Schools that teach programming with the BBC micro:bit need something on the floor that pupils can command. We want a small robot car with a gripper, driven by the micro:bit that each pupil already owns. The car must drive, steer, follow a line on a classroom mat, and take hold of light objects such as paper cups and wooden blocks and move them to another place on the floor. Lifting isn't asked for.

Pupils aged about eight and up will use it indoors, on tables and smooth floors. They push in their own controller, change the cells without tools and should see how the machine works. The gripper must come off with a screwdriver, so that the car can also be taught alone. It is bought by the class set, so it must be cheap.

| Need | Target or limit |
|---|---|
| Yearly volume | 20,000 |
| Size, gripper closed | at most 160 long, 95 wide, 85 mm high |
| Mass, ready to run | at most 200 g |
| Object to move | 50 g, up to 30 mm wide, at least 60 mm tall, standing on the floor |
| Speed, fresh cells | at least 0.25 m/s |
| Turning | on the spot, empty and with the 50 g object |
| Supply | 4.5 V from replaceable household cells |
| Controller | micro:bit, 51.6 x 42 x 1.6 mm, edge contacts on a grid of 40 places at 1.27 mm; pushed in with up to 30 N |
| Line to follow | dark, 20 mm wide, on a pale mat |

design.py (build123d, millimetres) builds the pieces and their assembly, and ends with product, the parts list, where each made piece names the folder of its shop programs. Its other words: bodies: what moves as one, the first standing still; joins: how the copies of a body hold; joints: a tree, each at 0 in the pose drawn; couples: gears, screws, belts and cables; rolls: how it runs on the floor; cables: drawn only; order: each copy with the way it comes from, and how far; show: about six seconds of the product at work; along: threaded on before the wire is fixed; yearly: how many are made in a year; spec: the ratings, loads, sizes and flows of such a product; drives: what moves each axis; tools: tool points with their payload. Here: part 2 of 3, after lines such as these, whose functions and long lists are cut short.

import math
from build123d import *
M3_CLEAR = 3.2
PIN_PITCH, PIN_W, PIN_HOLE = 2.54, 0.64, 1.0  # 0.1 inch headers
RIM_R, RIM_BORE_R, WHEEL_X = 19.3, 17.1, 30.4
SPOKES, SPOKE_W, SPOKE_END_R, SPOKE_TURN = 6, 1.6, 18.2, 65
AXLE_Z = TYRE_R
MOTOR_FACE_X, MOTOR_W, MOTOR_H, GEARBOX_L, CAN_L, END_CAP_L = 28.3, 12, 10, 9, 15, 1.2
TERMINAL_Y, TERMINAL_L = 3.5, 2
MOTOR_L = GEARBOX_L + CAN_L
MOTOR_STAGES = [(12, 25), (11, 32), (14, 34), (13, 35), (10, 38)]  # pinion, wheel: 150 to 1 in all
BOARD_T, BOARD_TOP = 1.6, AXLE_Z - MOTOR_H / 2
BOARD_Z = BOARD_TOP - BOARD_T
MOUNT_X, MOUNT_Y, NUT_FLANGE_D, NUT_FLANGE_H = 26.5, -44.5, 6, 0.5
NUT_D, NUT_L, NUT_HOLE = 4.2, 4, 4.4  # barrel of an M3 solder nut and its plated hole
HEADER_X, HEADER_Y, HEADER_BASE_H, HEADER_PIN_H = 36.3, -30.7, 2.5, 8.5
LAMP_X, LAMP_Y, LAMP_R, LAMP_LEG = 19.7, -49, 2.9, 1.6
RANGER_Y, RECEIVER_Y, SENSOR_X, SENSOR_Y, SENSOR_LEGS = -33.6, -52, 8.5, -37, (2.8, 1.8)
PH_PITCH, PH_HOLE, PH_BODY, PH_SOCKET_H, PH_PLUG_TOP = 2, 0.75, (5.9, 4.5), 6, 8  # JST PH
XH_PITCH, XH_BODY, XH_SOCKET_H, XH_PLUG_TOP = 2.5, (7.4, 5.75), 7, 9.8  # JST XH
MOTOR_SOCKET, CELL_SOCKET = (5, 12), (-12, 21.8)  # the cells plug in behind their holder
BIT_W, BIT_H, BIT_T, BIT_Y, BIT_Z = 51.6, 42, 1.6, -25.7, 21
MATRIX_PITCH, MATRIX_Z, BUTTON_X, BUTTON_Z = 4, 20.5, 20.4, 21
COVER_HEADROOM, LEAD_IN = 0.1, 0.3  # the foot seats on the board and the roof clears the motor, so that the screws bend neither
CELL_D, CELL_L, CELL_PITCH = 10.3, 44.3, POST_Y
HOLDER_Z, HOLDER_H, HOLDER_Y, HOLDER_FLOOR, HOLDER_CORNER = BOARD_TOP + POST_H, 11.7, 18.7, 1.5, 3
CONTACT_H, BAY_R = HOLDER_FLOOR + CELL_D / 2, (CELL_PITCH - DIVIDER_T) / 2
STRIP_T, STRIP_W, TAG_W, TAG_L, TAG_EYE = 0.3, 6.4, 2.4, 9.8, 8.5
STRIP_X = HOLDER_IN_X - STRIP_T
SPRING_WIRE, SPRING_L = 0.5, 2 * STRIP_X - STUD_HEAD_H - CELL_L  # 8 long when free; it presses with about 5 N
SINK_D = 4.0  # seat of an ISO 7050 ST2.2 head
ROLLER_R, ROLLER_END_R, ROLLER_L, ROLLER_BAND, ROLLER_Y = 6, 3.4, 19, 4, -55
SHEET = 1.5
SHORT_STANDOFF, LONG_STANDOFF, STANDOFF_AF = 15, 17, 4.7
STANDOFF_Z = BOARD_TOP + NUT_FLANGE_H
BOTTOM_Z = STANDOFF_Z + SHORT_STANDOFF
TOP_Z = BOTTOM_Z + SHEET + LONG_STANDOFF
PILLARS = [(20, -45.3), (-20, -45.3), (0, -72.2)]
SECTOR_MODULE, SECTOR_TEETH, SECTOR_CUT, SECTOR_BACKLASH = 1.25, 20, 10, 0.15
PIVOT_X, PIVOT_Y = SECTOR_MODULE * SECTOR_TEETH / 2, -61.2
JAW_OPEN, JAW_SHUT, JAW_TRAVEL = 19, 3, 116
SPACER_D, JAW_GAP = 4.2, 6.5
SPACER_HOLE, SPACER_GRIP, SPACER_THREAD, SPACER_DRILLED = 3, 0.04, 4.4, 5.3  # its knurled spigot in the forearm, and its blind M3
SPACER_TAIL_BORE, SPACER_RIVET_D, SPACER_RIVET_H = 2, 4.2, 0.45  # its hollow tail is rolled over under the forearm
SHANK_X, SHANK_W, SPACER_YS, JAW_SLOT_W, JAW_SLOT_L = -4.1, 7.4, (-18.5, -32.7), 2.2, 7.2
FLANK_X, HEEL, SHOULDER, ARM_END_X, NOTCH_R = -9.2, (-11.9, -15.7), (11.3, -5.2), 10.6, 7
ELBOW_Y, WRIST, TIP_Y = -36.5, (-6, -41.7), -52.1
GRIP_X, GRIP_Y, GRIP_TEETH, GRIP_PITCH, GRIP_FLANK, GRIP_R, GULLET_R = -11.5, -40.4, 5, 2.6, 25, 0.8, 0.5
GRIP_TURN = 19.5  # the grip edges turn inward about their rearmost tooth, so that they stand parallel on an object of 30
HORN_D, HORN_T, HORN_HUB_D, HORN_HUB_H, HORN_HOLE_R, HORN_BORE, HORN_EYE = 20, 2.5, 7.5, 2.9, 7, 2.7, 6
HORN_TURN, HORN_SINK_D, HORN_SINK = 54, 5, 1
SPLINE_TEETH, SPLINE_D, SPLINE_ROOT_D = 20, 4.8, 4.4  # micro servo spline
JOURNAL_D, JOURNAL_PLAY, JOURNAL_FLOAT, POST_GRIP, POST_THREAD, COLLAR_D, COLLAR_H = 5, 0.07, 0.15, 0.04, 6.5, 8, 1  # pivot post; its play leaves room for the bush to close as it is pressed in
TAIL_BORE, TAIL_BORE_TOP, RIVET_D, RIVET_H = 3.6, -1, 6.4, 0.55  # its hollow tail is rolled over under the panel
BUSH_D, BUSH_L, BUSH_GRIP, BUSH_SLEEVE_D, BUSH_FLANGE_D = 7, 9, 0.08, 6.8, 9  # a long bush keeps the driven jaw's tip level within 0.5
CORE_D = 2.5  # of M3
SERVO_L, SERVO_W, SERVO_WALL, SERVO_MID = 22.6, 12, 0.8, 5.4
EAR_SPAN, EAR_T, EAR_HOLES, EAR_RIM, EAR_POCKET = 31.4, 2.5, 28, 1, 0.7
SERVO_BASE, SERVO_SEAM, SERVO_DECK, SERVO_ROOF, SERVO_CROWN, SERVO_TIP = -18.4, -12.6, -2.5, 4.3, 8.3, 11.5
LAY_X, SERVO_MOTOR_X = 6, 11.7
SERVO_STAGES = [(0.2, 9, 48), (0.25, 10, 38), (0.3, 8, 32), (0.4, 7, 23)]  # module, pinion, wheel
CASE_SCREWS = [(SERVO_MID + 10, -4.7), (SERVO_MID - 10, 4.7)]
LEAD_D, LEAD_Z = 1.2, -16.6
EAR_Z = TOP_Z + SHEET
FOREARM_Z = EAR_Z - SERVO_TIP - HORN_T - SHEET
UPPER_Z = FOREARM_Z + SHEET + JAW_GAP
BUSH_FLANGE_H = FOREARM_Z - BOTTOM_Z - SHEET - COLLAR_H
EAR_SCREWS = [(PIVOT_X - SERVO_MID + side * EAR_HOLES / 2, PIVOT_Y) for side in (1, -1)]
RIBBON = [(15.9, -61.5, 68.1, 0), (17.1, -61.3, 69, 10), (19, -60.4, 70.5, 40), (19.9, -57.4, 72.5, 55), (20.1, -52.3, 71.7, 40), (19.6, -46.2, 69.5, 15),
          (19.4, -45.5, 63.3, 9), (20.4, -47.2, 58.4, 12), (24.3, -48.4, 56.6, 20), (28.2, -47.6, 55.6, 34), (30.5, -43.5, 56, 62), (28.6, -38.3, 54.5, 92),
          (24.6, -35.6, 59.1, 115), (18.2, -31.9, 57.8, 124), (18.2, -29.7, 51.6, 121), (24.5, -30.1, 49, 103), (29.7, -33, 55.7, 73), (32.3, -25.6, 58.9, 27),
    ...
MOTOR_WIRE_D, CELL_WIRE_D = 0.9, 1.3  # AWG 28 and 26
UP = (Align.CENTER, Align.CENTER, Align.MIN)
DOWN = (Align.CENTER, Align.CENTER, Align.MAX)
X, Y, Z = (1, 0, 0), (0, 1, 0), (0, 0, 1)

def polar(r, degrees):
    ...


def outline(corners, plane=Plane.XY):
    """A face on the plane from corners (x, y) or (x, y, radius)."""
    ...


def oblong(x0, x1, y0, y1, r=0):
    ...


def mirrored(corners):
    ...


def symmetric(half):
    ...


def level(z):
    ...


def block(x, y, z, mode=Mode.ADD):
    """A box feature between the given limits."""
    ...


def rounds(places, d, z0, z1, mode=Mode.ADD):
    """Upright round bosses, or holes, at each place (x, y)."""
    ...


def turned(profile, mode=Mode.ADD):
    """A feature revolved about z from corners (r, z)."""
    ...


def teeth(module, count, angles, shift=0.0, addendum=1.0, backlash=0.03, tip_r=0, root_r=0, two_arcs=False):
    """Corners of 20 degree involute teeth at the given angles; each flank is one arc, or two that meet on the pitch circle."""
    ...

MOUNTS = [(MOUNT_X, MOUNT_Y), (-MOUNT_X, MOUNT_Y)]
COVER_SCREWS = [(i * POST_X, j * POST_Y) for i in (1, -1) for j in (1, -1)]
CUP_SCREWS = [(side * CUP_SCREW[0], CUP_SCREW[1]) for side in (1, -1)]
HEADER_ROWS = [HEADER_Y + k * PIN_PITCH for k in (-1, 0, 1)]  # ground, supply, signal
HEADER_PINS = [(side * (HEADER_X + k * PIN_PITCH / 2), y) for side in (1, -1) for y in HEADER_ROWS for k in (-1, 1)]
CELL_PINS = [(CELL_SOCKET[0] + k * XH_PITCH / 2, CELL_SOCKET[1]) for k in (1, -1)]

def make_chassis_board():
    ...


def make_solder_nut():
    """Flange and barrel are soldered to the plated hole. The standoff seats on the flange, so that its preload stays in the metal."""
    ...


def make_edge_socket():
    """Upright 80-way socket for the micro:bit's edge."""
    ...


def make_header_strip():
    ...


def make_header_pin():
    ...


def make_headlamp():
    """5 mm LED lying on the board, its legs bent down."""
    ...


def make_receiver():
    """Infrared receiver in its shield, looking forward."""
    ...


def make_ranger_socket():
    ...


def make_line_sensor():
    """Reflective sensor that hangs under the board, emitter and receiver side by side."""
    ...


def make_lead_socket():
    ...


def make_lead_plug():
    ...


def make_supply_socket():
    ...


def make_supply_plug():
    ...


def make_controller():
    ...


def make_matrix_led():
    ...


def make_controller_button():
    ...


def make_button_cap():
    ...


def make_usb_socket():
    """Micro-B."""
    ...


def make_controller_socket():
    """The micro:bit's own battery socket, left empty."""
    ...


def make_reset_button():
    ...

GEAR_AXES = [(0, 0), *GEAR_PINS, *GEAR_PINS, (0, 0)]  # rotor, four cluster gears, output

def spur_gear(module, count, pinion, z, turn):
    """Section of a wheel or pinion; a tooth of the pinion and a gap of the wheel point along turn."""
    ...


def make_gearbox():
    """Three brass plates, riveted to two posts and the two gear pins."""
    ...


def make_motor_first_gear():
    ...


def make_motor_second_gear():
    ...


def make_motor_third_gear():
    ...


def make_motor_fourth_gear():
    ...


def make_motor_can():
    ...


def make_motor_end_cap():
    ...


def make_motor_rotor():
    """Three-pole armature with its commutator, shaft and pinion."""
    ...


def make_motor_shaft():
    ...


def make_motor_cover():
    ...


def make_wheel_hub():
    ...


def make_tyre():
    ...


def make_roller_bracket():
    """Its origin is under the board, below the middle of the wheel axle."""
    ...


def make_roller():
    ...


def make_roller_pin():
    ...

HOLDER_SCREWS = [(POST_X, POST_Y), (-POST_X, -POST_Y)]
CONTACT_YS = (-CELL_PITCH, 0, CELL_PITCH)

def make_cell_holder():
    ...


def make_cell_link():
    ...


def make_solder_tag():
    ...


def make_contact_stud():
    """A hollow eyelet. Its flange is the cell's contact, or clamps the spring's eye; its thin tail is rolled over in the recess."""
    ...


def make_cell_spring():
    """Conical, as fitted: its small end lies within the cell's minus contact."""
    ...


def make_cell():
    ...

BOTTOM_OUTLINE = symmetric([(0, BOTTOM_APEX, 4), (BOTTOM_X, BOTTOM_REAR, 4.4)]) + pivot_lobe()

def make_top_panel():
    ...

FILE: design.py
def make_bottom_panel():
    with BuildPart() as panel:
        extrude(outline(BOTTOM_OUTLINE), SHEET)
        rounds(PILLARS + MOUNTS, M3_CLEAR, 0, SHEET, Mode.SUBTRACT)
        rounds([(-PIVOT_X, PIVOT_Y)], JOURNAL_D, 0, SHEET, Mode.SUBTRACT)  # seat of the pivot post
    return panel.part


# ---------------------------------------------------------------- jaws; the origin is the pivot, and the left jaw points to -y when shut

def finger():
    """What all four jaw plates share: from the inner flank round the serrated tip to the outer shoulder."""
    inner, outer = SHANK_X - SHANK_W / 2, SHANK_X + SHANK_W / 2
    flank = math.radians(GRIP_FLANK)
    peak = GRIP_X - GRIP_R * (1 / math.sin(flank) - 1)
    gullet = peak + GRIP_PITCH / 2 / math.tan(flank)
    serration = [(peak + 0.85, GRIP_Y - 0.2, GRIP_R)]
    for k in range(1, GRIP_TEETH):
        serration += [(gullet, GRIP_Y - (k - 0.5) * GRIP_PITCH, GULLET_R), (peak, GRIP_Y - k * GRIP_PITCH, GRIP_R)]
    first = Vector(GRIP_X, GRIP_Y)
    hand = [(*tuple(first + (Vector(x, y) - first).rotate(Axis.Z, -GRIP_TURN))[:2], r)
            for x, y, r in serration + [(gullet, TIP_Y, 1), (WRIST[0] - 1.6, TIP_Y, 1.5), (*WRIST, 1)]]
    return [(FLANK_X, HEEL[1] + 3, 1), (*HEEL, 1), (inner, HEEL[1] + HEEL[0] - inner, 1), (inner, ELBOW_Y, 1), *hand,
            (outer, ELBOW_Y, 1), (outer, SHOULDER[1] + outer - SHOULDER[0], 1), (*SHOULDER, 1)]


def forearm_outline(quarter):
    """The finger on a toothed sector. The two sectors are cut a quarter pitch to either side, so that the jaws stand alike."""
    pitch = 360 / SECTOR_TEETH
    last = 180 + pitch * (1 + quarter / 4)
    angles = [last - pitch * k for k in reversed(range(SECTOR_CUT))]
    sector = teeth(SECTOR_MODULE, SECTOR_TEETH, angles, addendum=0.8, backlash=SECTOR_BACKLASH, tip_r=0.25, root_r=0.35, two_arcs=True)
    return finger() + [(*polar(11.4, 6), 8)] + sector + [(FLANK_X, -7, 1.5)]


SERVO_FOREARM_OUTLINE = forearm_outline(1)
DRIVEN_FOREARM_OUTLINE = mirrored(forearm_outline(-1))
UPPER_ARM_OUTLINE = finger() + [(ARM_END_X, -0.2, 0.8), (NOTCH_R, -0.2, 0.8), (NOTCH_R, -NOTCH_R, NOTCH_R - 1.2), (-3.2, -NOTCH_R, 5), (-NOTCH_R + 0.4, -4, 0.8), (FLANK_X, -4, 0.8)]
SPACERS = [(SHANK_X, y) for y in SPACER_YS]
JAW_SLOT = [(SHANK_X, sum(SPACER_YS) / 2 + end * (JAW_SLOT_L - JAW_SLOT_W) / 2) for end in (1, -1)]
HORN_HOLES = [(HORN_HOLE_R, 0), (-HORN_HOLE_R, 0)]
HORN_SCREWS = [polar(x, HORN_TURN) for x, _ in HORN_HOLES]


def jaw_slot(side=1):
    with BuildSketch() as slot:
        a, b = (Vector(side * x, y) for x, y in JAW_SLOT)
        SlotCenterPoint((a + b) / 2, a, JAW_SLOT_W)
    return slot.sketch


def make_servo_forearm():
    with BuildPart() as arm:
        extrude(outline(SERVO_FOREARM_OUTLINE), SHEET)
        extrude(jaw_slot(), SHEET, mode=Mode.SUBTRACT)
        rounds(SPACERS, SPACER_HOLE, 0, SHEET, Mode.SUBTRACT)
        rounds(HORN_SCREWS, M3_CLEAR, 0, SHEET, Mode.SUBTRACT)
        rounds([(0, 0)], HORN_EYE, 0, SHEET, Mode.SUBTRACT)
    return arm.part


def make_driven_forearm():
    with BuildPart() as arm:
        extrude(outline(DRIVEN_FOREARM_OUTLINE), SHEET)
        extrude(jaw_slot(-1), SHEET, mode=Mode.SUBTRACT)
        rounds(mirrored(SPACERS), SPACER_HOLE, 0, SHEET, Mode.SUBTRACT)
        rounds([(0, 0)], BUSH_D, 0, SHEET, Mode.SUBTRACT)
    return arm.part


def make_upper_arm():
    """One blank for both jaws, turned over on the right; its root is notched round the servo's crown."""
    with BuildPart() as arm:
        extrude(outline(UPPER_ARM_OUTLINE), SHEET)
        extrude(jaw_slot(), SHEET, mode=Mode.SUBTRACT)
        rounds(SPACERS, M3_CLEAR, 0, SHEET, Mode.SUBTRACT)
    return arm.part


def spline(turn=0, play=0):
    """Corners of the 20-tooth output spline."""
    pitch = 360 / SPLINE_TEETH
    return [polar(d / 2 + play, turn + pitch * (k + part)) for k in range(SPLINE_TEETH) for d, part in ((SPLINE_D, -0.1), (SPLINE_D, 0.1), (SPLINE_ROOT_D, 0.4), (SPLINE_ROOT_D, 0.6))]


def make_horn():
    """The disc horn that is sold with the servo."""
    top, c = HORN_T + HORN_HUB_H, LEAD_IN
    with BuildPart() as horn:
        turned([(HORN_BORE / 2, HORN_SINK), (HORN_SINK_D / 2, HORN_SINK), (HORN_SINK_D / 2, 0), (HORN_D / 2 - c, 0), (HORN_D / 2, c), (HORN_D / 2, HORN_T - c), (HORN_D / 2 - c, HORN_T),
                (HORN_HUB_D / 2, HORN_T, 0.4), (HORN_HUB_D / 2, top - c), (HORN_HUB_D / 2 - c, top), (SPLINE_D / 2 + c, top), (HORN_BORE / 2, top - (SPLINE_D - HORN_BORE) / 2 - c)])
        extrude(outline(spline(play=0.02), level(HORN_T)), HORN_HUB_H, mode=Mode.SUBTRACT)
        rounds(HORN_HOLES, 3, 0, HORN_T, Mode.SUBTRACT)  # tapped M3
    return horn.part


SPIGOT_D, POST_TOP = JOURNAL_D + POST_GRIP, COLLAR_H + BUSH_L + JOURNAL_FLOAT


def post_of(tail):
    """The post from the corners (r, z) of its tail."""
    journal, c = (JOURNAL_D - JOURNAL_PLAY) / 2, LEAD_IN
    with BuildPart() as post:
        turned([(CORE_D / 2, TAIL_BORE_TOP), (TAIL_BORE / 2, TAIL_BORE_TOP), *tail, (SPIGOT_D / 2, 0), (COLLAR_D / 2, 0), (COLLAR_D / 2, COLLAR_H),
                (journal, COLLAR_H), (journal, POST_TOP - c), (journal - c, POST_TOP), (CORE_D / 2, POST_TOP)])
        rounds([(0, 0)], 3, POST_TOP - POST_THREAD, POST_TOP, Mode.SUBTRACT)  # tapped M3
    return post.part


def make_pivot_post():
    """Pressed into the bottom panel and riveted; the screw seats on the journal's end, so that the bush stays free."""
    return post_of([(TAIL_BORE / 2, -SHEET - RIVET_H, 0.3), (RIVET_D / 2, -SHEET - RIVET_H, 0.3), (RIVET_D / 2, -SHEET), (SPIGOT_D / 2, -SHEET)])


BUSH_TOP = BUSH_L - BUSH_FLANGE_H


def make_pivot_bush():
    """Its knurled seat is pressed into the driven forearm from below, up to the flange, which runs on the post's collar."""
    bore, seat, sleeve, c = JOURNAL_D / 2, (BUSH_D + BUSH_GRIP) / 2, BUSH_SLEEVE_D / 2, LEAD_IN
    with BuildPart() as bush:
        turned([(bore, c - BUSH_FLANGE_H), (bore + c, -BUSH_FLANGE_H), (BUSH_FLANGE_D / 2, -BUSH_FLANGE_H), (BUSH_FLANGE_D / 2, 0), (seat, 0), (seat, SHEET + 0.5),
                (sleeve, SHEET + 1), (sleeve, BUSH_TOP - c), (sleeve - c, BUSH_TOP), (bore, BUSH_TOP)])
    return bush.part


SPACER_SPIGOT_D = SPACER_HOLE + SPACER_GRIP


def spacer_profile(tail):
    """Corners (r, z) of the spacer before it is drilled, from those of its tail."""
    hollow = 0.4 - SHEET
    return [(0, hollow + 0.4), (SPACER_TAIL_BORE / 2, hollow), *tail, (SPACER_SPIGOT_D / 2, 0), (SPACER_D / 2, 0), (SPACER_D / 2, JAW_GAP - 0.15), (SPACER_D / 2 - 0.15, JAW_GAP), (0, JAW_GAP)]


def spacer_of(tail):
    floor = JAW_GAP - SPACER_DRILLED
    with BuildPart() as spacer:
        turned(spacer_profile(tail))
        turned([(0, floor - 0.3 * CORE_D), (CORE_D / 2, floor), (CORE_D / 2, JAW_GAP), (0, JAW_GAP)], Mode.SUBTRACT)
        rounds([(0, 0)], 3, JAW_GAP - SPACER_THREAD, JAW_GAP, Mode.SUBTRACT)  # tapped M3
    return spacer.part


def make_jaw_spacer():
    """Stands on its shoulder and is riveted into the forearm; the knurl on its spigot takes the screw's torque."""
    under = -SHEET - SPACER_RIVET_H
    return spacer_of([(SPACER_TAIL_BORE / 2, under, 0.25), (SPACER_RIVET_D / 2, under, 0.25), (SPACER_RIVET_D / 2, -SHEET), (SPACER_SPIGOT_D / 2, -SHEET)])


# ---------------------------------------------------------------- servo

SERVO_X = (SERVO_MID - SERVO_L / 2, SERVO_MID + SERVO_L / 2)
CORNER_POSTS = [(x, y) for x, _ in CASE_SCREWS for _, y in CASE_SCREWS]


def servo_section(z, inset=0):
    return outline(oblong(SERVO_X[0] + inset, SERVO_X[1] - inset, inset - SERVO_W / 2, SERVO_W / 2 - inset, 0.9), level(z))


def make_servo_base():
    with BuildPart() as base:
        extrude(servo_section(SERVO_BASE), SERVO_SEAM - SERVO_BASE)
        extrude(outline([(SERVO_X[0] + 1.3, SERVO_BASE), (SERVO_X[1] - 1.3, SERVO_BASE), (SERVO_X[1] + 1, SERVO_BASE + 2.3), (SERVO_X[1] + 1, 0), (SERVO_X[0] - 1, 0), (SERVO_X[0] - 1, SERVO_BASE + 2.3)], Plane.XZ),
                SERVO_W, both=True, mode=Mode.INTERSECT)
        extrude(servo_section(SERVO_BASE + 1.2, SERVO_WALL), SERVO_SEAM - SERVO_BASE, mode=Mode.SUBTRACT)
        rounds(CORNER_POSTS, 2.2, SERVO_BASE + 1.2, SERVO_SEAM)
        for x, y in CORNER_POSTS:  # seats for the screw heads
            rounds([(x, y)], 2.5, SERVO_BASE, SERVO_BASE + 1.1, Mode.SUBTRACT)
            block((x, x + math.copysign(2, x - SERVO_MID)), (y, y + math.copysign(2, y)), (SERVO_BASE, SERVO_BASE + 1.1), Mode.SUBTRACT)
        rounds(CORNER_POSTS, 1.3, SERVO_BASE, SERVO_SEAM, Mode.SUBTRACT)
        rounds([(SERVO_MID, 0)], 1.2, SERVO_BASE, SERVO_BASE + 0.25, Mode.SUBTRACT)  # the gate's dimple
        block((SERVO_X[0], SERVO_X[0] + 2), (-2.3, 2.3), (SERVO_BASE, LEAD_Z + 1), Mode.SUBTRACT)  # the lead leaves here
    return base.part


def make_servo_body():
    with BuildPart() as body:
        extrude(servo_section(SERVO_SEAM), SERVO_DECK - SERVO_SEAM)
        extrude(servo_section(SERVO_SEAM, SERVO_WALL), SERVO_DECK - SERVO_SEAM - 1, mode=Mode.SUBTRACT)
        rounds(CORNER_POSTS, 2.2, SERVO_SEAM, SERVO_DECK)
        rounds(CORNER_POSTS, 1.3, SERVO_SEAM, SERVO_DECK, Mode.SUBTRACT)
        rounds([(SERVO_MOTOR_X, 0)], 3.6, SERVO_DECK - 1, SERVO_DECK, Mode.SUBTRACT)
        rounds([(0, 0)], 1.5, SERVO_DECK - 1, SERVO_DECK, Mode.SUBTRACT)
        rounds([(LAY_X, 0)], 1, SERVO_DECK - 0.8, SERVO_DECK, Mode.SUBTRACT)
    return body.part


def make_servo_cap():
    """The gear cap, with the two ears and the crown over the output gear."""
    with BuildPart() as cap:
        extrude(servo_section(SERVO_DECK), SERVO_ROOF - SERVO_DECK)
        extrude(outline(oblong(SERVO_MID - EAR_SPAN / 2, SERVO_MID + EAR_SPAN / 2, -SERVO_W / 2, SERVO_W / 2, 0.6), level(-EAR_T)), EAR_T)
        rounds([(0, 0)], 11.7, SERVO_ROOF, SERVO_CROWN)
        rounds([(LAY_X, 0)], 5.5, SERVO_ROOF, SERVO_CROWN)
        extrude(servo_section(SERVO_DECK, SERVO_WALL - 0.05), SERVO_ROOF - SERVO_DECK - SERVO_WALL, mode=Mode.SUBTRACT)
        rounds(CORNER_POSTS, 2.2, SERVO_DECK, SERVO_ROOF - 0.1)
        rounds([(0, 0)], 10.3, SERVO_DECK, SERVO_CROWN - 1, Mode.SUBTRACT)
        rounds([(LAY_X, 0)], 4.2, SERVO_DECK, SERVO_CROWN - 1, Mode.SUBTRACT)
        rounds([(0, 0)], SPLINE_D + 0.26, SERVO_ROOF, SERVO_CROWN, Mode.SUBTRACT)
        rounds([(LAY_X, 0)], 1, SERVO_ROOF, SERVO_CROWN - 0.3, Mode.SUBTRACT)
        rounds(CASE_SCREWS, 1.2, SERVO_DECK, 2, Mode.SUBTRACT)
        for side in (1, -1):
            x = SERVO_MID + side * EAR_HOLES / 2
            rounds([(x, 0)], 2.6, -EAR_T, 0, Mode.SUBTRACT)
            block((x, x + side * 3), (-0.55, 0.55), (-EAR_T, 0), Mode.SUBTRACT)
            for way in (1, -1):  # each ear is cored out beside its screw
                block((SERVO_MID + side * SERVO_L / 2, SERVO_MID + side * (EAR_SPAN / 2 - EAR_RIM)), (way * 2.3, way * (SERVO_W / 2 - EAR_RIM)), (-EAR_T, EAR_POCKET - EAR_T), Mode.SUBTRACT)
    return cap.part


def make_case_screw():
    with BuildPart() as screw:
        turned([(0, 18.5), (0.6, 18.5), (0.6, 0), (1.15, 0), (1.15, -0.95, 0.5), (0, -0.95)])
        for turn in (0, 90):
            with Locations((0, 0, -0.95)):
                Box(1.4, 0.35, 1.1, rotation=(0, 0, turn), mode=Mode.SUBTRACT)
    return screw.part


def make_servo_motor():
    with BuildPart() as motor:
        with BuildSketch(level(-15.2)):
            Circle(4.8)
            Rectangle(8, 10, mode=Mode.INTERSECT)
        extrude(amount=SERVO_DECK - 1 + 15.2)
        rounds([(0, 0)], 3.6, SERVO_DECK - 1, SERVO_DECK - 0.1)
        rounds([(0, 0)], 6.8, -14, SERVO_DECK - 2, Mode.SUBTRACT)
        rounds([(0, 0)], 0.86, -14.8, 0, Mode.SUBTRACT)
    return motor.part


def make_servo_pot():
    """5 kohm feedback potentiometer, its three legs reaching to the board."""
    with BuildPart() as pot:
        extrude(outline([(-4.9, -2.5, 1), (-2.5, -4.9, 1), (4.9, -4.9, 1), (4.9, 4.9, 1), (-2.5, 4.9, 1), (-4.9, 2.5, 1)], level(-8.5)), SERVO_DECK - 1 + 8.5)
        rounds([(3.8, y) for y in (-2.5, 0, 2.5)], 0.6, -15.2, -8.5)
        rounds([(0, 0)], 1.36, -8, 0, Mode.SUBTRACT)
    return pot.part


def make_servo_board():
    with BuildPart() as board:
        extrude(outline(oblong(-3, 14, -3.6, 3.6, 1), level(-16)), 0.8)
        block((0.5, 5.4), (-1.95, 1.95), (-17.1, -16))
        block((7.5, 9), (-1.45, 1.45), (-17, -16))
        block((-2, 0.5), (-1.4, 1.4), (-15.2, -13.6))
    return board.part


def servo_gear(stage, pinion, z, turn):
    return spur_gear(SERVO_STAGES[stage][0], SERVO_STAGES[stage][1 if pinion else 2], pinion, z, turn)


def make_servo_rotor():
    with BuildPart() as rotor:
        extrude(servo_gear(0, True, -2.4, 180), 1.3)
        rounds([(0, 0)], 0.8, -14.7, -2)
        rounds([(0, 0)], 6.4, -12, -5.5)
        rounds([(0, 0)], 2, -13.9, -4.6)
    return rotor.part


def make_cluster_gear(stage, wheel_z, pinion_top, bore):
    """The wheel of one stage and the pinion of the next; stages 0 and 2 turn on the pin, stage 1 on the output's spindle."""
    with BuildPart() as gear:
        extrude(servo_gear(stage, False, wheel_z[0], 180 if stage == 2 else 0), wheel_z[1] - wheel_z[0])
        extrude(servo_gear(stage + 1, True, wheel_z[1], 0 if stage == 1 else 180), pinion_top - wheel_z[1])
        rounds([(0, 0)], bore, wheel_z[0], pinion_top, Mode.SUBTRACT)
    return gear.part


def make_first_gear():
    return make_cluster_gear(0, (-2.4, -1.4), 0.9, 1.06)


def make_second_gear():
    return make_cluster_gear(1, (-0.9, 0.3), 3.2, 1.36)


def make_third_gear():
    return make_cluster_gear(2, (1, 2.6), 7.2, 1.06)


def make_gear_pin():
    with BuildPart() as pin:
        rounds([(0, 0)], 1, SERVO_DECK - 0.8, SERVO_CROWN - 0.3)
    return pin.part


def make_servo_output():
    """Output gear with its spline, on the potentiometer's spindle."""
    with BuildPart() as output:
        extrude(servo_gear(3, False, 4.4, 0), 2.8)
        rounds([(0, 0)], 4, 3.3, 4.4)
        rounds([(0, 0)], 1.3, -7.9, 3.3)
        rounds([(0, 0)], SPLINE_D + 0.2, 7.2, SERVO_CROWN + 0.1)
        extrude(outline(spline(-JAW_OPEN), level(SERVO_CROWN)), SERVO_TIP - SERVO_CROWN)
        turned([(SPLINE_ROOT_D / 2 - 0.1, SERVO_TIP), (SPLINE_D, SERVO_TIP), (SPLINE_D, SERVO_TIP - SPLINE_D + SPLINE_ROOT_D / 2 - 0.1)], Mode.SUBTRACT)  # lead-in
        rounds([(0, 0)], 2.5, SERVO_TIP - 4.5, SERVO_TIP, Mode.SUBTRACT)
    return output.part


PLUG_H = 14


def make_servo_plug():
    """Three ways at 2.54. Bare pins don't key it: the header's colours show the way round."""
    with BuildPart() as plug:
        Box(2.6, 3 * PIN_PITCH + 0.2, PLUG_H, align=UP)
        chamfer(plug.edges().filter_by(Axis.Z).group_by(Axis.X)[0], 0.5)
        with GridLocations(1, PIN_PITCH, 1, 3):
            Box(PIN_W - 0.04, PIN_W - 0.04, 7, align=UP, mode=Mode.SUBTRACT)
        with Locations((0, 0, PLUG_H)), GridLocations(1, PIN_PITCH, 1, 3):
            Box(1.8, 1.9, 2, align=DOWN, mode=Mode.SUBTRACT)
        with Locations((-1.3, 0, 7.5)), GridLocations(1, PIN_PITCH, 1, 3):
            Box(0.8, 1.5, 3, align=UP, mode=Mode.SUBTRACT)
    return plug.part


# ---------------------------------------------------------------- fasteners

def cross_recess(top, across, depth):
    for plane in (Plane.XZ, Plane.YZ):
        extrude(outline(symmetric([(across * 0.14, top - depth), (across / 2, top)]), plane), across * 0.12, both=True, mode=Mode.SUBTRACT)
    with Locations((0, 0, top)):
        Cone(across * 0.1, across * 0.3, depth, align=DOWN, mode=Mode.SUBTRACT)


def make_washer_screw():
    with BuildPart() as screw:
        turned([(0, -5), (1.2, -5), (1.5, -4.7), (1.5, 0), (3.5, 0, 0.15), (3.5, 0.65, 0.3), (2.7, 0.65), (2.6, 2.5, 1.5), (0, 2.6)])
        cross_recess(2.6, 3.4, 1.8)
    return screw.part


def make_servo_screw():
    with BuildPart() as screw:
        turned([(0, -5), (1, -5), (1.25, -4.7), (1.25, 0), (2.15, 0), (2.15, 1.7, 1.1), (0, 1.8)])
        cross_recess(1.8, 2.7, 1.3)
    return screw.part


def make_tapping_screw():
    with BuildPart() as screw:
        turned([(0, -6.5), (0.2, -6.5), (1.1, -4.75), (1.1, 0), (2.1, 0), (2.1, 1.8, 0.8), (0, 1.8)])
        cross_recess(1.8, 2.3, 1.2)
    return screw.part


def make_holder_screw():
    with BuildPart() as screw:
        turned([(0, -6.5), (0.2, -6.5), (1.1, -4.75), (1.1, 1.1 - SINK_D / 2), (1.9, 1.9 - SINK_D / 2), (1.9, -0.02), (0, -0.02)])
        cross_recess(0, 2, 1.1)
    return screw.part


def hexagon_post(length):
    with BuildPart() as post:
        with BuildSketch():
            RegularPolygon(STANDOFF_AF / 2, 6, major_radius=False)
        extrude(amount=length)
        turned([(0, 0), (2.25, 0), (2.85, 0.35), (2.85, length - 0.35), (2.25, length), (0, length)], Mode.INTERSECT)
    return post.part


def make_short_standoff():
    with BuildPart() as standoff:
        add(hexagon_post(SHORT_STANDOFF))
        turned([(0, -5), (1.2, -5), (1.5, -4.7), (1.5, 0), (0, 0)])
        rounds([(0, 0)], 3, SHORT_STANDOFF - 7, SHORT_STANDOFF, Mode.SUBTRACT)
    return standoff.part


def make_long_standoff():
    with BuildPart() as standoff:
        add(hexagon_post(LONG_STANDOFF))
        rounds([(0, 0)], 3, 0, LONG_STANDOFF, Mode.SUBTRACT)
    return standoff.part


# ---------------------------------------------------------------- places

OVER = Rot(0, 180, 0)
SIDES = [Rot(0, 0, 0), Rot(0, 0, 180)]  # left, right
ALONG_X = Location(Plane.YZ)
MOTORS = [side * Pos(MOTOR_FACE_X, 0, AXLE_Z) * ALONG_X for side in SIDES]
WHEELS = [side * Pos(WHEEL_X, 0, AXLE_Z) * ALONG_X * Rot(0, 0, SPOKE_TURN) for side in SIDES]
SHAFTS = [motor * Rot(0, 0, SPOKE_TURN) for motor in MOTORS]
BIT = Pos(0, BIT_Y, BIT_Z)
SERVO = Pos(PIVOT_X, PIVOT_Y, EAR_Z) * OVER
LEFT_JAW = Pos(PIVOT_X, PIVOT_Y) * Rot(0, 0, JAW_OPEN)
RIGHT_JAW = Pos(-PIVOT_X, PIVOT_Y) * Rot(0, 0, -JAW_OPEN)
JAW_POSTS = [LEFT_JAW * Pos(*p) for p in SPACERS] + [RIGHT_JAW * Pos(-x, y) for x, y in SPACERS]
LEAD_SOCKETS = [Pos(side * MOTOR_SOCKET[0], MOTOR_SOCKET[1], BOARD_TOP) * Rot(0, 0, side * 90) for side in (1, -1)]
CELL_Z = HOLDER_Z + CONTACT_H
CELL_ENDS = [(SIDES[0], CELL_PITCH), (SIDES[1], 0), (SIDES[0], -CELL_PITCH)]  # where each cell's plus points: rear, middle, front
SERVO_PLUG = (HEADER_X - PIN_PITCH / 2, HEADER_Y, BOARD_TOP + HEADER_BASE_H)

if __name__ == "__main__":
    strip, pin, lamp, sensor = make_header_strip(), make_header_pin(), make_headlamp(), make_line_sensor()
    nut, lead_socket, lead_plug = make_solder_nut(), make_lead_socket(), make_lead_plug()
    matrix_led, button, button_cap = make_matrix_led(), make_controller_button(), make_button_cap()
    gearbox, can, end_cap, rotor, shaft = make_gearbox(), make_motor_can(), make_motor_end_cap(), make_motor_rotor(), make_motor_shaft()
    first_gear, second_gear, third_gear, fourth_gear = make_motor_first_gear(), make_motor_second_gear(), make_motor_third_gear(), make_motor_fourth_gear()
    cover, hub, tyre = make_motor_cover(), make_wheel_hub(), make_tyre()
    link, tag, stud, spring, cell = make_cell_link(), make_solder_tag(), make_contact_stud(), make_cell_spring(), make_cell()
    upper_arm, spacer, case_screw = make_upper_arm(), make_jaw_spacer(), make_case_screw()
    short_standoff, long_standoff = make_short_standoff(), make_long_standoff()
    washer_screw, servo_screw, tapping_screw, holder_screw = make_washer_screw(), make_servo_screw(), make_tapping_screw(), make_holder_screw()
    assembly = Compound(children=[
        Pos(0, 0, BOARD_Z) * make_chassis_board(),  # Chassis board-1
        *[Pos(x, y, BOARD_TOP) * nut for x, y in MOUNTS],  # Solder nut
        Pos(0, BIT_Y, BOARD_TOP) * make_edge_socket(),  # Edge socket-1
        *[Pos(side * HEADER_X, HEADER_ROWS[0], BOARD_TOP) * strip for side in (1, -1)],  # Ground strip
        *[Pos(side * HEADER_X, HEADER_ROWS[1], BOARD_TOP) * strip for side in (1, -1)],  # Supply strip
        *[Pos(side * HEADER_X, HEADER_ROWS[2], BOARD_TOP) * strip for side in (1, -1)],  # Signal strip
        *[Pos(x, y, BOARD_TOP) * pin for x, y in HEADER_PINS],  # Header pin
        *[Pos(side * LAMP_X, LAMP_Y, BOARD_TOP) * lamp for side in (1, -1)],  # Headlamp
        Pos(0, RECEIVER_Y, BOARD_TOP) * make_receiver(),  # Infrared receiver-1
        Pos(0, RANGER_Y, BOARD_TOP) * make_ranger_socket(),  # Ranger socket-1
        *[Pos(side * SENSOR_X, SENSOR_Y, BOARD_Z) * sensor for side in (1, -1)],  # Line sensor
        *[place * lead_socket for place in LEAD_SOCKETS],  # Lead socket
        *[place * lead_plug for place in LEAD_SOCKETS],  # Lead plug
        Pos(*CELL_SOCKET, BOARD_TOP) * make_supply_socket(),  # Supply socket-1
        Pos(*CELL_SOCKET, BOARD_TOP) * make_supply_plug(),  # Supply plug-1
        BIT * make_controller(),  # Controller-1
        *[BIT * Pos(i * MATRIX_PITCH, 0, MATRIX_Z + k * MATRIX_PITCH) * matrix_led for i in range(-2, 3) for k in range(-2, 3)],  # Matrix LED
        *[BIT * Pos(side * BUTTON_X, 0, BUTTON_Z) * button for side in (1, -1)],  # Controller button
        *[BIT * Pos(side * BUTTON_X, 0, BUTTON_Z) * button_cap for side in (1, -1)],  # Button cap
        BIT * make_usb_socket(),  # USB socket-1
        BIT * Pos(-18, 0, 0) * make_controller_socket(),  # Controller battery socket-1
        BIT * Pos(-9.6, 0, 0) * make_reset_button(),  # Reset button-1
        *[place * gearbox for place in MOTORS],  # Gearbox
        *[place * can for place in MOTORS],  # Motor can
        *[place * end_cap for place in MOTORS],  # Motor end cap
        *[place * rotor for place in MOTORS],  # Motor rotor
        *[place * Pos(GEAR_AXES[1]) * first_gear for place in MOTORS],  # Motor first gear
        *[place * Pos(GEAR_AXES[2]) * second_gear for place in MOTORS],  # Motor second gear
        *[place * Pos(GEAR_AXES[3]) * third_gear for place in MOTORS],  # Motor third gear
        *[place * Pos(GEAR_AXES[4]) * fourth_gear for place in MOTORS],  # Motor fourth gear
        *[place * shaft for place in SHAFTS],  # Motor shaft
        *[side * Pos(0, 0, BOARD_TOP) * cover for side in SIDES],  # Motor cover
        *[place * hub for place in WHEELS],  # Wheel hub
        *[place * tyre for place in WHEELS],  # Tyre
        Pos(0, 0, BOARD_Z) * make_roller_bracket(),  # Roller bracket-1
        Pos(0, ROLLER_Y, ROLLER_R) * ALONG_X * make_roller(),  # Roller-1
        Pos(0, ROLLER_Y, ROLLER_R) * make_roller_pin(),  # Roller pin-1
        *[Pos(x, y, BOARD_Z) * OVER * tapping_screw for x, y in COVER_SCREWS],  # Tapping screw
        *[Pos(x, y, BOARD_TOP) * tapping_screw for x, y in CUP_SCREWS],  # Tapping screw
        Pos(0, 0, HOLDER_Z) * make_cell_holder(),  # Cell holder-1
        *[Pos(x, y, HOLDER_Z + HOLDER_FLOOR) * holder_screw for x, y in HOLDER_SCREWS],  # Holder screw
        *[side * Pos(STRIP_X, CELL_PITCH / 2, CELL_Z) * Rot(0, 90, 0) * link for side in SIDES],  # Cell link
        *[side * Pos(STRIP_X, -CELL_PITCH, CELL_Z) * ALONG_X * tag for side in SIDES],  # Solder tag
        *[side * Pos(STRIP_X, y, CELL_Z) * ALONG_X * stud for side in SIDES for y in CONTACT_YS],  # Contact stud
        *[side * Pos(-STRIP_X, y, CELL_Z) * ALONG_X * spring for side, y in CELL_ENDS],  # Cell spring
        *[side * Pos(SPRING_L - STRIP_X, y, CELL_Z) * ALONG_X * cell for side, y in CELL_ENDS],  # Cell
        *[Pos(x, y, STANDOFF_Z) * short_standoff for x, y in MOUNTS],  # Short standoff
        Pos(0, 0, BOTTOM_Z) * make_bottom_panel(),  # Bottom panel-1

        *[Pos(x, y, BOTTOM_Z + SHEET) * long_standoff for x, y in PILLARS],  # Long standoff
        Pos(0, 0, TOP_Z) * make_top_panel(),  # Top panel-1
        Pos(-PIVOT_X, PIVOT_Y, BOTTOM_Z + SHEET) * make_pivot_post(),  # Pivot post-1
        RIGHT_JAW * Pos(0, 0, FOREARM_Z) * make_pivot_bush(),  # Pivot bush-1
        LEFT_JAW * Pos(0, 0, FOREARM_Z) * make_servo_forearm(),  # Servo forearm-1
        RIGHT_JAW * Pos(0, 0, FOREARM_Z) * make_driven_forearm(),  # Driven forearm-1
        LEFT_JAW * Pos(0, 0, UPPER_Z) * upper_arm,  # Upper arm-1
        RIGHT_JAW * Pos(0, 0, UPPER_Z + SHEET) * OVER * upper_arm,  # Upper arm-2
        *[place * Pos(0, 0, FOREARM_Z + SHEET) * spacer for place in JAW_POSTS],  # Jaw spacer
        LEFT_JAW * Pos(0, 0, FOREARM_Z + SHEET) * Rot(0, 0, HORN_TURN) * make_horn(),  # Horn-1
        SERVO * make_servo_base(),  # Servo base-1
        SERVO * make_servo_body(),  # Servo body-1
        SERVO * make_servo_cap(),  # Servo cap-1
        *[SERVO * Pos(x, y, SERVO_BASE + 1.1) * case_screw for x, y in CASE_SCREWS],  # Servo case screw
        SERVO * Pos(SERVO_MOTOR_X, 0) * make_servo_motor(),  # Servo motor-1
        SERVO * Pos(SERVO_MOTOR_X, 0) * make_servo_rotor(),  # Servo rotor-1
        SERVO * make_servo_pot(),  # Servo potentiometer-1
        SERVO * make_servo_board(),  # Servo board-1
        SERVO * Pos(LAY_X, 0) * make_gear_pin(),  # Servo gear pin-1
        SERVO * Pos(LAY_X, 0) * make_first_gear(),  # Servo first gear-1
        SERVO * make_second_gear(),  # Servo second gear-1
        SERVO * Pos(LAY_X, 0) * make_third_gear(),  # Servo third gear-1
        SERVO * make_servo_output(),  # Servo output-1
        Pos(SERVO_PLUG) * make_servo_plug(),  # Servo plug-1
        *[Pos(x, y, EAR_Z + EAR_T) * Rot(0, 0, 30) * servo_screw for x, y in EAR_SCREWS],  # Servo screw
        LEFT_JAW * Pos(0, 0, FOREARM_Z + SHEET + HORN_SINK) * OVER * servo_screw,  # Servo screw-3
        *[place * Pos(0, 0, UPPER_Z + SHEET) * washer_screw for place in JAW_POSTS],  # Washer screw
        *[LEFT_JAW * Pos(x, y, FOREARM_Z) * OVER * washer_screw for x, y in HORN_SCREWS],  # Washer screw
        Pos(-PIVOT_X, PIVOT_Y, BOTTOM_Z + SHEET + POST_TOP) * washer_screw,  # Washer screw-7
        *[Pos(x, y, BOTTOM_Z) * OVER * washer_screw for x, y in PILLARS],  # Washer screw
        *[Pos(x, y, EAR_Z) * washer_screw for x, y in PILLARS],  # Washer screw
        *[Pos(x, y, BOTTOM_Z + SHEET) * washer_screw for x, y in MOUNTS],  # Washer screw
    ])


def copies(name, count):
    return [f"{name}-{k + 1}" for k in range(count)]


def thread(male, d, pitch, z0, z1):
    return [{"male": male, "d": d, "pitch": pitch, "from": [0, 0, z0], "to": [0, 0, z1]}]


def made(folder, material, finish, **more):
    return {"folder": folder, "material": material, "finish": finish, **more}


def bought(name, material, finish, grams, **more):
    return {"bought": name, "material": material, "finish": finish, "grams": grams, **more}


def ribbon_core(offset, steps=6):
    """Points and directions of the core that lies so far from the ribbon's middle, on the cubic B-spline of its guide points."""
    spans = len(RIBBON) - 3
    knots = [0] * 3 + list(range(spans + 1)) + [spans] * 3

    def station(t):
        k = min(int(t), spans - 1)
        rows = RIBBON[k:k + 4]
        for depth in (1, 2, 3):
            before = rows
            shares = [(t - knots[k + j + depth]) / (knots[k + j + 4] - knots[k + j + depth]) for j in range(4 - depth)]
            rows = [[u + (v - u) * share for u, v in zip(a, b)] for a, b, share in zip(rows, rows[1:], shares)]
        return Vector(rows[0][:3]), (Vector(before[1][:3]) - Vector(before[0][:3])).normalized(), math.radians(rows[0][3])

    across, points = Vector(Y), []
    for k in range(spans * steps + 1):
        at, way, twist = station(k / steps)
        across = (across - way * across.dot(way)).normalized()
        points.append(at + (across * math.cos(twist) + way.cross(across) * math.sin(twist)) * offset)
    return [(points[k], points[min(k + 1, len(points) - 1)] - points[max(k - 1, 0)]) for k in range(0, len(points), 2)]


def cable(d, colour, route):
    return {"d": d, "finish": f"{colour} plastic", "through": [["car", list(Vector(at)), list(Vector(way).normalized())] for at, way in route]}


def motor_lead(side, k):
    """From a motor's terminal up between the covers and over into its plug; k is -1 for the front terminal."""
    x, (plug_x, plug_y) = side * (MOTOR_FACE_X - MOTOR_L - TERMINAL_L - 0.2), (side * MOTOR_SOCKET[0], MOTOR_SOCKET[1] - k * PH_PITCH / 2)
    top, bend = HOLDER_Z - 2 - 0.8 * k, 3.8 - 0.6 * k
    return [((x, k * TERMINAL_Y, AXLE_Z), Z), ((x, k * TERMINAL_Y, top - bend), Z), ((x, k * TERMINAL_Y + bend, top), Y),
            *([((x + side * 0.6, plug_y - bend - 1, top), (side * 0.4, 1, 0))] if k < 0 else []), ((plug_x, plug_y, top - bend), (0, 0, -1)), ((plug_x, plug_y, BOARD_TOP + PH_PLUG_TOP), (0, 0, -1))]


TAG_X, TAG_Z = STRIP_X - 0.1, CELL_Z - TAG_EYE
LEAD_RUN_Z, LEAD_RUN_Y = HOLDER_Z - 1.1, 17  # under the holder, behind the motors' leads
PLUS_LEAD = [((TAG_X, -CELL_PITCH, TAG_Z), (-0.6, 1, 0)), ((13, 2, LEAD_RUN_Z), (-0.6, 1, 0)), ((10, 11, LEAD_RUN_Z), (-0.1, 1, 0)), ((4, LEAD_RUN_Y, LEAD_RUN_Z), (-1, 0, 0)),
             ((-3, LEAD_RUN_Y, LEAD_RUN_Z), (-1, 0, 0)), ((CELL_PINS[0][0] + 3, CELL_SOCKET[1] - 3, LEAD_RUN_Z), (-1, 1, 0)), ((*CELL_PINS[0], BOARD_TOP + XH_PLUG_TOP), (0, 0, -1))]
MINUS_LEAD = [((-TAG_X, CELL_PITCH, TAG_Z), (0.2, 1, 0)), ((CELL_PINS[1][0] - 4.1, CELL_SOCKET[1] - 1, LEAD_RUN_Z), (1, 0.25, 0)), ((*CELL_PINS[1], BOARD_TOP + XH_PLUG_TOP), (0, 0, -1))]

MICROBIT = "BBC micro:bit controller, 3.3 V"
GEARMOTOR = "N20 motor with metal gearbox 150:1, 4.5 V 133 rpm, 0.55 A stalled"
MICRO_SERVO = "metal-geared micro servo 12 g, 4.5 to 6 V, 180 degrees, 0.8 A stalled"
HOLDER = "open cell holder 3 x AAA, with conical springs and leads, 4.5 V 2 A"
PLATE = ("aluminium 5052-H32", "black anodised")
BLUE = "#0618e8 clear"
CONTROLLER = ["Controller-1", *copies("Matrix LED", 25), *copies("Controller button", 2), *copies("Button cap", 2), "USB socket-1", "Controller battery socket-1", "Reset button-1"]
SERVO_PARTS = ["Servo base-1", "Servo body-1", "Servo cap-1", *copies("Servo case screw", 2), "Servo motor-1", "Servo rotor-1", "Servo potentiometer-1", "Servo board-1",
               "Servo gear pin-1", "Servo first gear-1", "Servo second gear-1", "Servo third gear-1", "Servo output-1"]
HOLDER_PARTS = ["Cell holder-1", *copies("Cell link", 2), *copies("Solder tag", 2), *copies("Contact stud", 6), *copies("Cell spring", 3)]
WASHER_SCREWS, HEADER = copies("Washer screw", 15), copies("Header pin", 12)
SOLDERED = ["Edge socket-1", *copies("Solder nut", 2), *copies("Headlamp", 2), "Infrared receiver-1", "Ranger socket-1", *copies("Lead socket", 2), "Supply socket-1"]
SOLDERED_BELOW = copies("Line sensor", 2)
STRIPS = ["Ground", "Supply", "Signal"]
TRAIN = ["rotor", "first gear", "second gear", "third gear", "fourth gear"]
MOTOR_SIDES = [(1, "left"), (2, "right")]
MOTOR_PARTS = ["Gearbox", "Motor can", "Motor end cap", *[f"Motor {part}" for part in TRAIN], "Motor shaft"]
STAGE_RATIOS = [-wheel / pinion for _, pinion, wheel in SERVO_STAGES]
ABOVE, BELOW = [0, 0, 1], [0, 0, -1]


def hinge(name, at, axis, **more):
    return {"name": name, "type": "hinge", "on": "car", "moves": name, "at": list(at), "axis": list(axis), **more}


def put(names, way, travel):
    return {"put": names if isinstance(names, list) else [names], "from": way, "travel": travel}


product = {
    "name": "Maqueen robot car with Beetle pincer",
    "yearly": 20000,
    "pieces": {
        "Chassis board": made("chassis_board", "FR4", "black"),
        "Motor cover": made("motor_cover", "ABS", "black plastic"),
        "Wheel hub": made("wheel_hub", "ABS", "white plastic"),
        "Tyre": made("tyre", "rubber NR", "black rubber"),
        "Roller bracket": made("roller_bracket", "ABS", "white plastic"),
        "Roller": made("roller", "PP", "white plastic"),
        "Roller pin": made("roller_pin", "acetal (POM)", "white plastic", set=True),
        "Bottom panel": made("bottom_panel", *PLATE),
        "Top panel": made("top_panel", *PLATE, threads=[{"male": False, "d": 2.5, "pitch": 0.45, "from": [x, y, SHEET], "to": [x, y, 0]} for x, y in EAR_SCREWS]),
        "Servo forearm": made("servo_forearm", *PLATE),
        "Driven forearm": made("driven_forearm", *PLATE),
        "Upper arm": made("upper_arm", *PLATE),
        "Jaw spacer": made("jaw_spacer", "cold-heading steel C10C", "zinc steel", set=True, threads=thread(False, 3, 0.5, JAW_GAP, JAW_GAP - SPACER_THREAD)),
        "Pivot post": made("pivot_post", "cold-heading steel C10C", "nickel", set=True, threads=thread(False, 3, 0.5, POST_TOP, POST_TOP - POST_THREAD)),
        "Pivot bush": made("pivot_bush", "brass C360", "brass"),
        "Cell holder": bought(HOLDER, "ABS", "black plastic", 6),
        "Cell link": bought(HOLDER, "brass", "nickel", 0.26),
        "Solder tag": bought(HOLDER, "brass", "nickel", 0.12),
        "Contact stud": bought(HOLDER, "brass", "nickel", 0.1),
        "Cell spring": bought(HOLDER, "spring steel", "nickel", 0.12),
        "Horn": bought("aluminium disc horn 20 mm for a 20-tooth micro servo, M3 on a circle of 14", "aluminium 6061-T6", "aluminium", 2.1,
                       threads=[{"male": False, "d": 3, "pitch": 0.5, "from": [x, y, 0], "to": [x, y, HORN_T]} for x, y in HORN_HOLES]),
        "Solder nut": bought("flanged solder nut M3 x 4.5", "brass", "brass", 0.32, threads=thread(False, 3, 0.5, NUT_FLANGE_H, -NUT_L)),
        "Edge socket": bought("micro:bit edge socket, upright, 80 ways at 1.27", "PA6-GF30", "black plastic", 5),
        "Ground strip": bought("pin header 2 x 3 at 2.54, 3 A", "PA6-GF30", "black plastic", 0.04),
        "Supply strip": bought("pin header 2 x 3 at 2.54, 3 A", "PA6-GF30", "#c8323c plastic", 0.04),
        "Signal strip": bought("pin header 2 x 3 at 2.54, 3 A", "PA6-GF30", "#6fa860 plastic", 0.04),
        "Header pin": bought("pin header 2 x 3 at 2.54, 3 A", "brass", "gold", 0.04),
        "Headlamp": bought("LED 5 mm red 20 mA, legs bent", "epoxy", "#b01810 plastic", 0.3),
        "Infrared receiver": bought("infrared receiver 38 kHz, 2.5 to 5.5 V", "epoxy", "steel", 0.4),
        "Ranger socket": bought("pin socket 1 x 4 at 2.54", "PA6-GF30", "black plastic", 0.4),
        "Line sensor": bought("reflective infrared sensor ITR20001", "PC", "black plastic", 0.3),
        "Lead socket": bought("JST PH socket B2B-PH-K, 2 A", "PA6", "#efe8d2 plastic", 0.15),
        "Lead plug": bought("JST PH plug PHR-2 with crimp contacts, 2 A", "PA6", "#efe8d2 plastic", 0.2),
        "Supply socket": bought("JST XH socket B2B-XH-A, 3 A", "PA6", "#efe8d2 plastic", 0.25),
        "Supply plug": bought("JST XH plug XHP-2 with crimp contacts, 3 A", "PA6", "#efe8d2 plastic", 0.3),
        "Controller": bought(MICROBIT, "FR4", "#1c1d1f plastic", 6.5),
        "Matrix LED": bought(MICROBIT, "epoxy", "#c9c6a0 plastic", 0.004),
        "Controller button": bought(MICROBIT, "steel", "#5d564c plastic", 0.25),
        "Button cap": bought(MICROBIT, "PA6", "black plastic", 0.02),
        "USB socket": bought(MICROBIT, "steel", "steel", 0.3),
        "Controller battery socket": bought(MICROBIT, "PA6", "#efe8c4 plastic", 0.3),
        "Reset button": bought(MICROBIT, "PA6", "#6b5a55 plastic", 0.25),
        "Gearbox": bought(GEARMOTOR, "brass", "brass", 2.4),
        "Motor can": bought(GEARMOTOR, "steel", "steel", 4),
        "Motor end cap": bought(GEARMOTOR, "PA6", "black plastic", 0.3),
        "Motor rotor": bought(GEARMOTOR, "steel", "copper", 2),
        "Motor first gear": bought(GEARMOTOR, "brass", "brass", 0.11),
        "Motor second gear": bought(GEARMOTOR, "brass", "brass", 0.13),
        "Motor third gear": bought(GEARMOTOR, "steel", "steel", 0.2),
        "Motor fourth gear": bought(GEARMOTOR, "steel", "steel", 0.2),
        "Motor shaft": bought(GEARMOTOR, "steel", "steel", 0.8),
        "Servo base": bought(MICRO_SERVO, "PC", BLUE, 0.6),
        "Servo body": bought(MICRO_SERVO, "PC", BLUE, 0.9),
        "Servo cap": bought(MICRO_SERVO, "PC", BLUE, 1.1),
        "Servo case screw": bought(MICRO_SERVO, "steel", "nickel", 0.15),
        "Servo motor": bought(MICRO_SERVO, "steel", "steel", 2.4),
        "Servo rotor": bought(MICRO_SERVO, "steel", "copper", 1.1),
        "Servo potentiometer": bought(MICRO_SERVO, "PA6", "#2f9a62 plastic", 0.7),
        "Servo board": bought(MICRO_SERVO, "FR4", "#17653a plastic", 0.4),
        "Servo gear pin": bought(MICRO_SERVO, "steel", "steel", 0.1),
        "Servo first gear": bought(MICRO_SERVO, "brass", "brass", 0.65),
        "Servo second gear": bought(MICRO_SERVO, "brass", "brass", 0.75),
        "Servo third gear": bought(MICRO_SERVO, "steel", "steel", 1),
        "Servo output": bought(MICRO_SERVO, "brass", "brass", 2, threads=thread(False, 2.5, 0.45, SERVO_TIP, SERVO_TIP - 4.5)),
        "Servo plug": bought("servo plug, 3 ways at 2.54, 3 A", "PA6", "black plastic", 0.5),
        "Cell": {"bought": "CELL AAA", "finish": "#6a6a68 paint"},
        "Short standoff": bought("hexagon standoff M3 x 15, male and female", "brass", "brass", 2.2, threads=thread(True, 3, 0.5, 0, -5) + thread(False, 3, 0.5, SHORT_STANDOFF, SHORT_STANDOFF - 7)),
        "Long standoff": bought("hexagon standoff M3 x 17, female", "brass", "brass", 1.9, threads=thread(False, 3, 0.5, 0, LONG_STANDOFF)),
        "Washer screw": bought("cross-recess pan washer head screw M3 x 5 with locking patch", "steel", "nickel", 0.65, threads=thread(True, 3, 0.5, 0, -5)),
        "Servo screw": bought("cross-recess small pan head screw M2.5 x 5 with locking patch", "steel", "nickel", 0.3, threads=thread(True, 2.5, 0.45, 0, -5)),
        "Tapping screw": {"bought": "TAPPING 2.2x6.5"},
        "Holder screw": bought("countersunk tapping screw ISO 7050 ST2.2 x 6.5", "steel", "nickel", 0.15, threads=thread(True, 2.2, -0.8, -0.9, -6.5)),
    },
    "bodies": {
        "car": ["Chassis board-1"],
        "left wheel": ["Motor shaft-1", "Wheel hub-1", "Tyre-1"],
        "right wheel": ["Motor shaft-2", "Wheel hub-2", "Tyre-2"],
        **{f"{side} {part}": [f"Motor {part}-{k}"] for k, side in MOTOR_SIDES for part in TRAIN},
        "roller": ["Roller-1"],
        "left jaw": ["Servo output-1", "Horn-1", "Servo screw-3", "Servo forearm-1", "Upper arm-1", "Jaw spacer-1", "Jaw spacer-2", *WASHER_SCREWS[0:2], *WASHER_SCREWS[4:6]],
        "right jaw": ["Driven forearm-1", "Pivot bush-1", "Upper arm-2", "Jaw spacer-3", "Jaw spacer-4", *WASHER_SCREWS[2:4]],
        "servo third gear": ["Servo third gear-1"],
        "servo second gear": ["Servo second gear-1"],
        "servo first gear": ["Servo first gear-1"],
        "servo rotor": ["Servo rotor-1"],
    },
    "joins": [
        *[[part, "Chassis board-1", "solder"] for part in SOLDERED + SOLDERED_BELOW + HEADER],
        *[[f"{STRIPS[k % 6 // 2]} strip-{k // 6 + 1}", pin, "press"] for k, pin in enumerate(HEADER)],
        *[[f"Lead plug-{k}", f"Lead socket-{k}", "press"] for k in (1, 2)],  # these plugs and the controller are held by sprung contacts
        ["Supply plug-1", "Supply socket-1", "press"],
        *[["Servo plug-1", pin, "press"] for pin in HEADER[0:6:2]],
        ["Controller-1", "Edge socket-1", "press"],
        *[[f"Wheel hub-{k}", f"Motor shaft-{k}", "press"] for k in (1, 2)],  # the flat drives it, the crush ribs keep it on
        *[[f"Tyre-{k}", f"Wheel hub-{k}", "press"] for k in (1, 2)],  # stretched over the rim's rib
        ["Roller pin-1", "Roller bracket-1", "stake"],
        *[[f"Motor can-{k}", f"Motor cover-{k}", "snap"] for k in (1, 2)],
        *[[f"Cell-{k}", "Cell holder-1", "snap"] for k in (1, 2, 3)],
        ["Pivot post-1", "Bottom panel-1", "stake"],
        ["Pivot bush-1", "Driven forearm-1", "press"],
        *[[f"Jaw spacer-{k}", "Servo forearm-1" if k < 3 else "Driven forearm-1", "stake"] for k in (1, 2, 3, 4)],
    ],
    "joints": [
        hinge("left wheel", (WHEEL_X, 0, AXLE_Z), X),
        hinge("right wheel", (-WHEEL_X, 0, AXLE_Z), X),
        *[hinge(f"{side} {part}", (MOTORS[k - 1] * Pos(*axis, -GEARBOX_L)).position, X) for k, side in MOTOR_SIDES for part, axis in zip(TRAIN, GEAR_AXES)],
        hinge("roller", (0, ROLLER_Y, ROLLER_R), X),
        hinge("left jaw", (PIVOT_X, PIVOT_Y, FOREARM_Z), Z, range=[JAW_SHUT - JAW_OPEN, JAW_SHUT + JAW_TRAVEL - JAW_OPEN]),  # of the servo's 180 degrees, from 116, where the tips meet, to 0
        hinge("right jaw", (-PIVOT_X, PIVOT_Y, FOREARM_Z), Z, range=[JAW_OPEN - JAW_SHUT - JAW_TRAVEL, JAW_OPEN - JAW_SHUT]),
        hinge("servo third gear", (PIVOT_X - LAY_X, PIVOT_Y, EAR_Z), Z),
        hinge("servo second gear", (PIVOT_X, PIVOT_Y, EAR_Z), Z),
        hinge("servo first gear", (PIVOT_X - LAY_X, PIVOT_Y, EAR_Z), Z),
        hinge("servo rotor", (PIVOT_X - SERVO_MOTOR_X, PIVOT_Y, EAR_Z), Z),
    ],
    "couples": [
        {"follows": "right jaw", "drive": "left jaw", "ratio": -1, "between": ["Driven forearm-1", "Servo forearm-1"]},
        {"follows": "servo third gear", "drive": "left jaw", "ratio": STAGE_RATIOS[3], "between": ["Servo third gear-1", "Servo output-1"]},
        {"follows": "servo second gear", "drive": "servo third gear", "ratio": STAGE_RATIOS[2], "between": ["Servo second gear-1", "Servo third gear-1"]},
        {"follows": "servo first gear", "drive": "servo second gear", "ratio": STAGE_RATIOS[1], "between": ["Servo first gear-1", "Servo second gear-1"]},
        {"follows": "servo rotor", "drive": "servo first gear", "ratio": STAGE_RATIOS[0], "between": ["Servo rotor-1", "Servo first gear-1"]},
        *[{"follows": f"{side} {part}", "drive": f"{side} {joint}", "ratio": -wheel / pinion, "between": [f"Motor {part}-{k}", f"Motor {mate}-{k}"]}
          for k, side in MOTOR_SIDES for part, joint, mate, (pinion, wheel) in reversed(list(zip(TRAIN, TRAIN[1:] + ["wheel"], TRAIN[1:] + ["shaft"], MOTOR_STAGES)))],
    ],
    "drives": [
        *[{"joint": f"{side} wheel", "by": [f"Motor can-{k}", f"Motor rotor-{k}"], "rated": 0.04, "peak": 0.11, "speed": 133 * 6} for k, side in MOTOR_SIDES],
        # Three quarters of the servo's working limit and stall at 6 V, on fresh cells and for seconds; sliding the payload along takes about 0.03, which it holds for good.
        {"joint": "left jaw", "by": ["Servo cap-1", "Servo output-1"], "rated": 0.135, "peak": 0.165, "speed": 450},
    ],
    "tools": [{"on": "Servo forearm-1", "at": list((LEFT_JAW * Pos(GRIP_X, GRIP_Y, (FOREARM_Z + UPPER_Z) / 2) * Rot(0, 0, -GRIP_TURN) * Pos(0, -2 * GRIP_PITCH)).position), "payload_kg": 0.05}],
    "rolls": {"along": [0, -1, 0], "wheels": [["left wheel", "Tyre-1"], ["right wheel", "Tyre-2"], ["roller", "Roller-1"]]},
    # Rails: 4.5 V, 2 A with every drive stalled, from three AAA cells by the red and black leads, J1, a 2 A fuse and two MOSFETs back to back,
    #   which block reversed cells. The slide switch works their gates: it is the stop, and cuts every drive.
    #   3.3 V, 0.6 A at most, from the regulator, for the helper controller and the sensors.
    #   3.1 V for the micro:bit, through a Schottky diode, which keeps its USB supply off both other rails: the stop holds with the lead in.
    # Left and right motor, 0.55 A stalled: a DRV8837 bridge each (1.8 A, with dead time and a current limit) on the helper controller, by J2 and J3 and two leads each.
    # Servo, 0.8 A stalled: 4.5 V and a pulse from the helper controller, by the left header and the ribbon; the plug stands the way round that works, brown to ground in front.
    # Line sensors, line key, infrared receiver, lamps and buzzer sit on the chassis board; the micro:bit reaches them by its edge socket.
    "cables": [
        *[cable(LEAD_D, colour, ribbon_core(k * LEAD_D)) for k, colour in ((1, "#5a3428"), (0, "#dc3a20"), (-1, "#f59a1e"))],
        *[cable(MOTOR_WIRE_D, colour, motor_lead(side, k)) for side in (1, -1) for k, colour in ((-1, "red"), (1, "black"))],
        cable(CELL_WIRE_D, "red", PLUS_LEAD),
        cable(CELL_WIRE_D, "black", MINUS_LEAD),
    ],
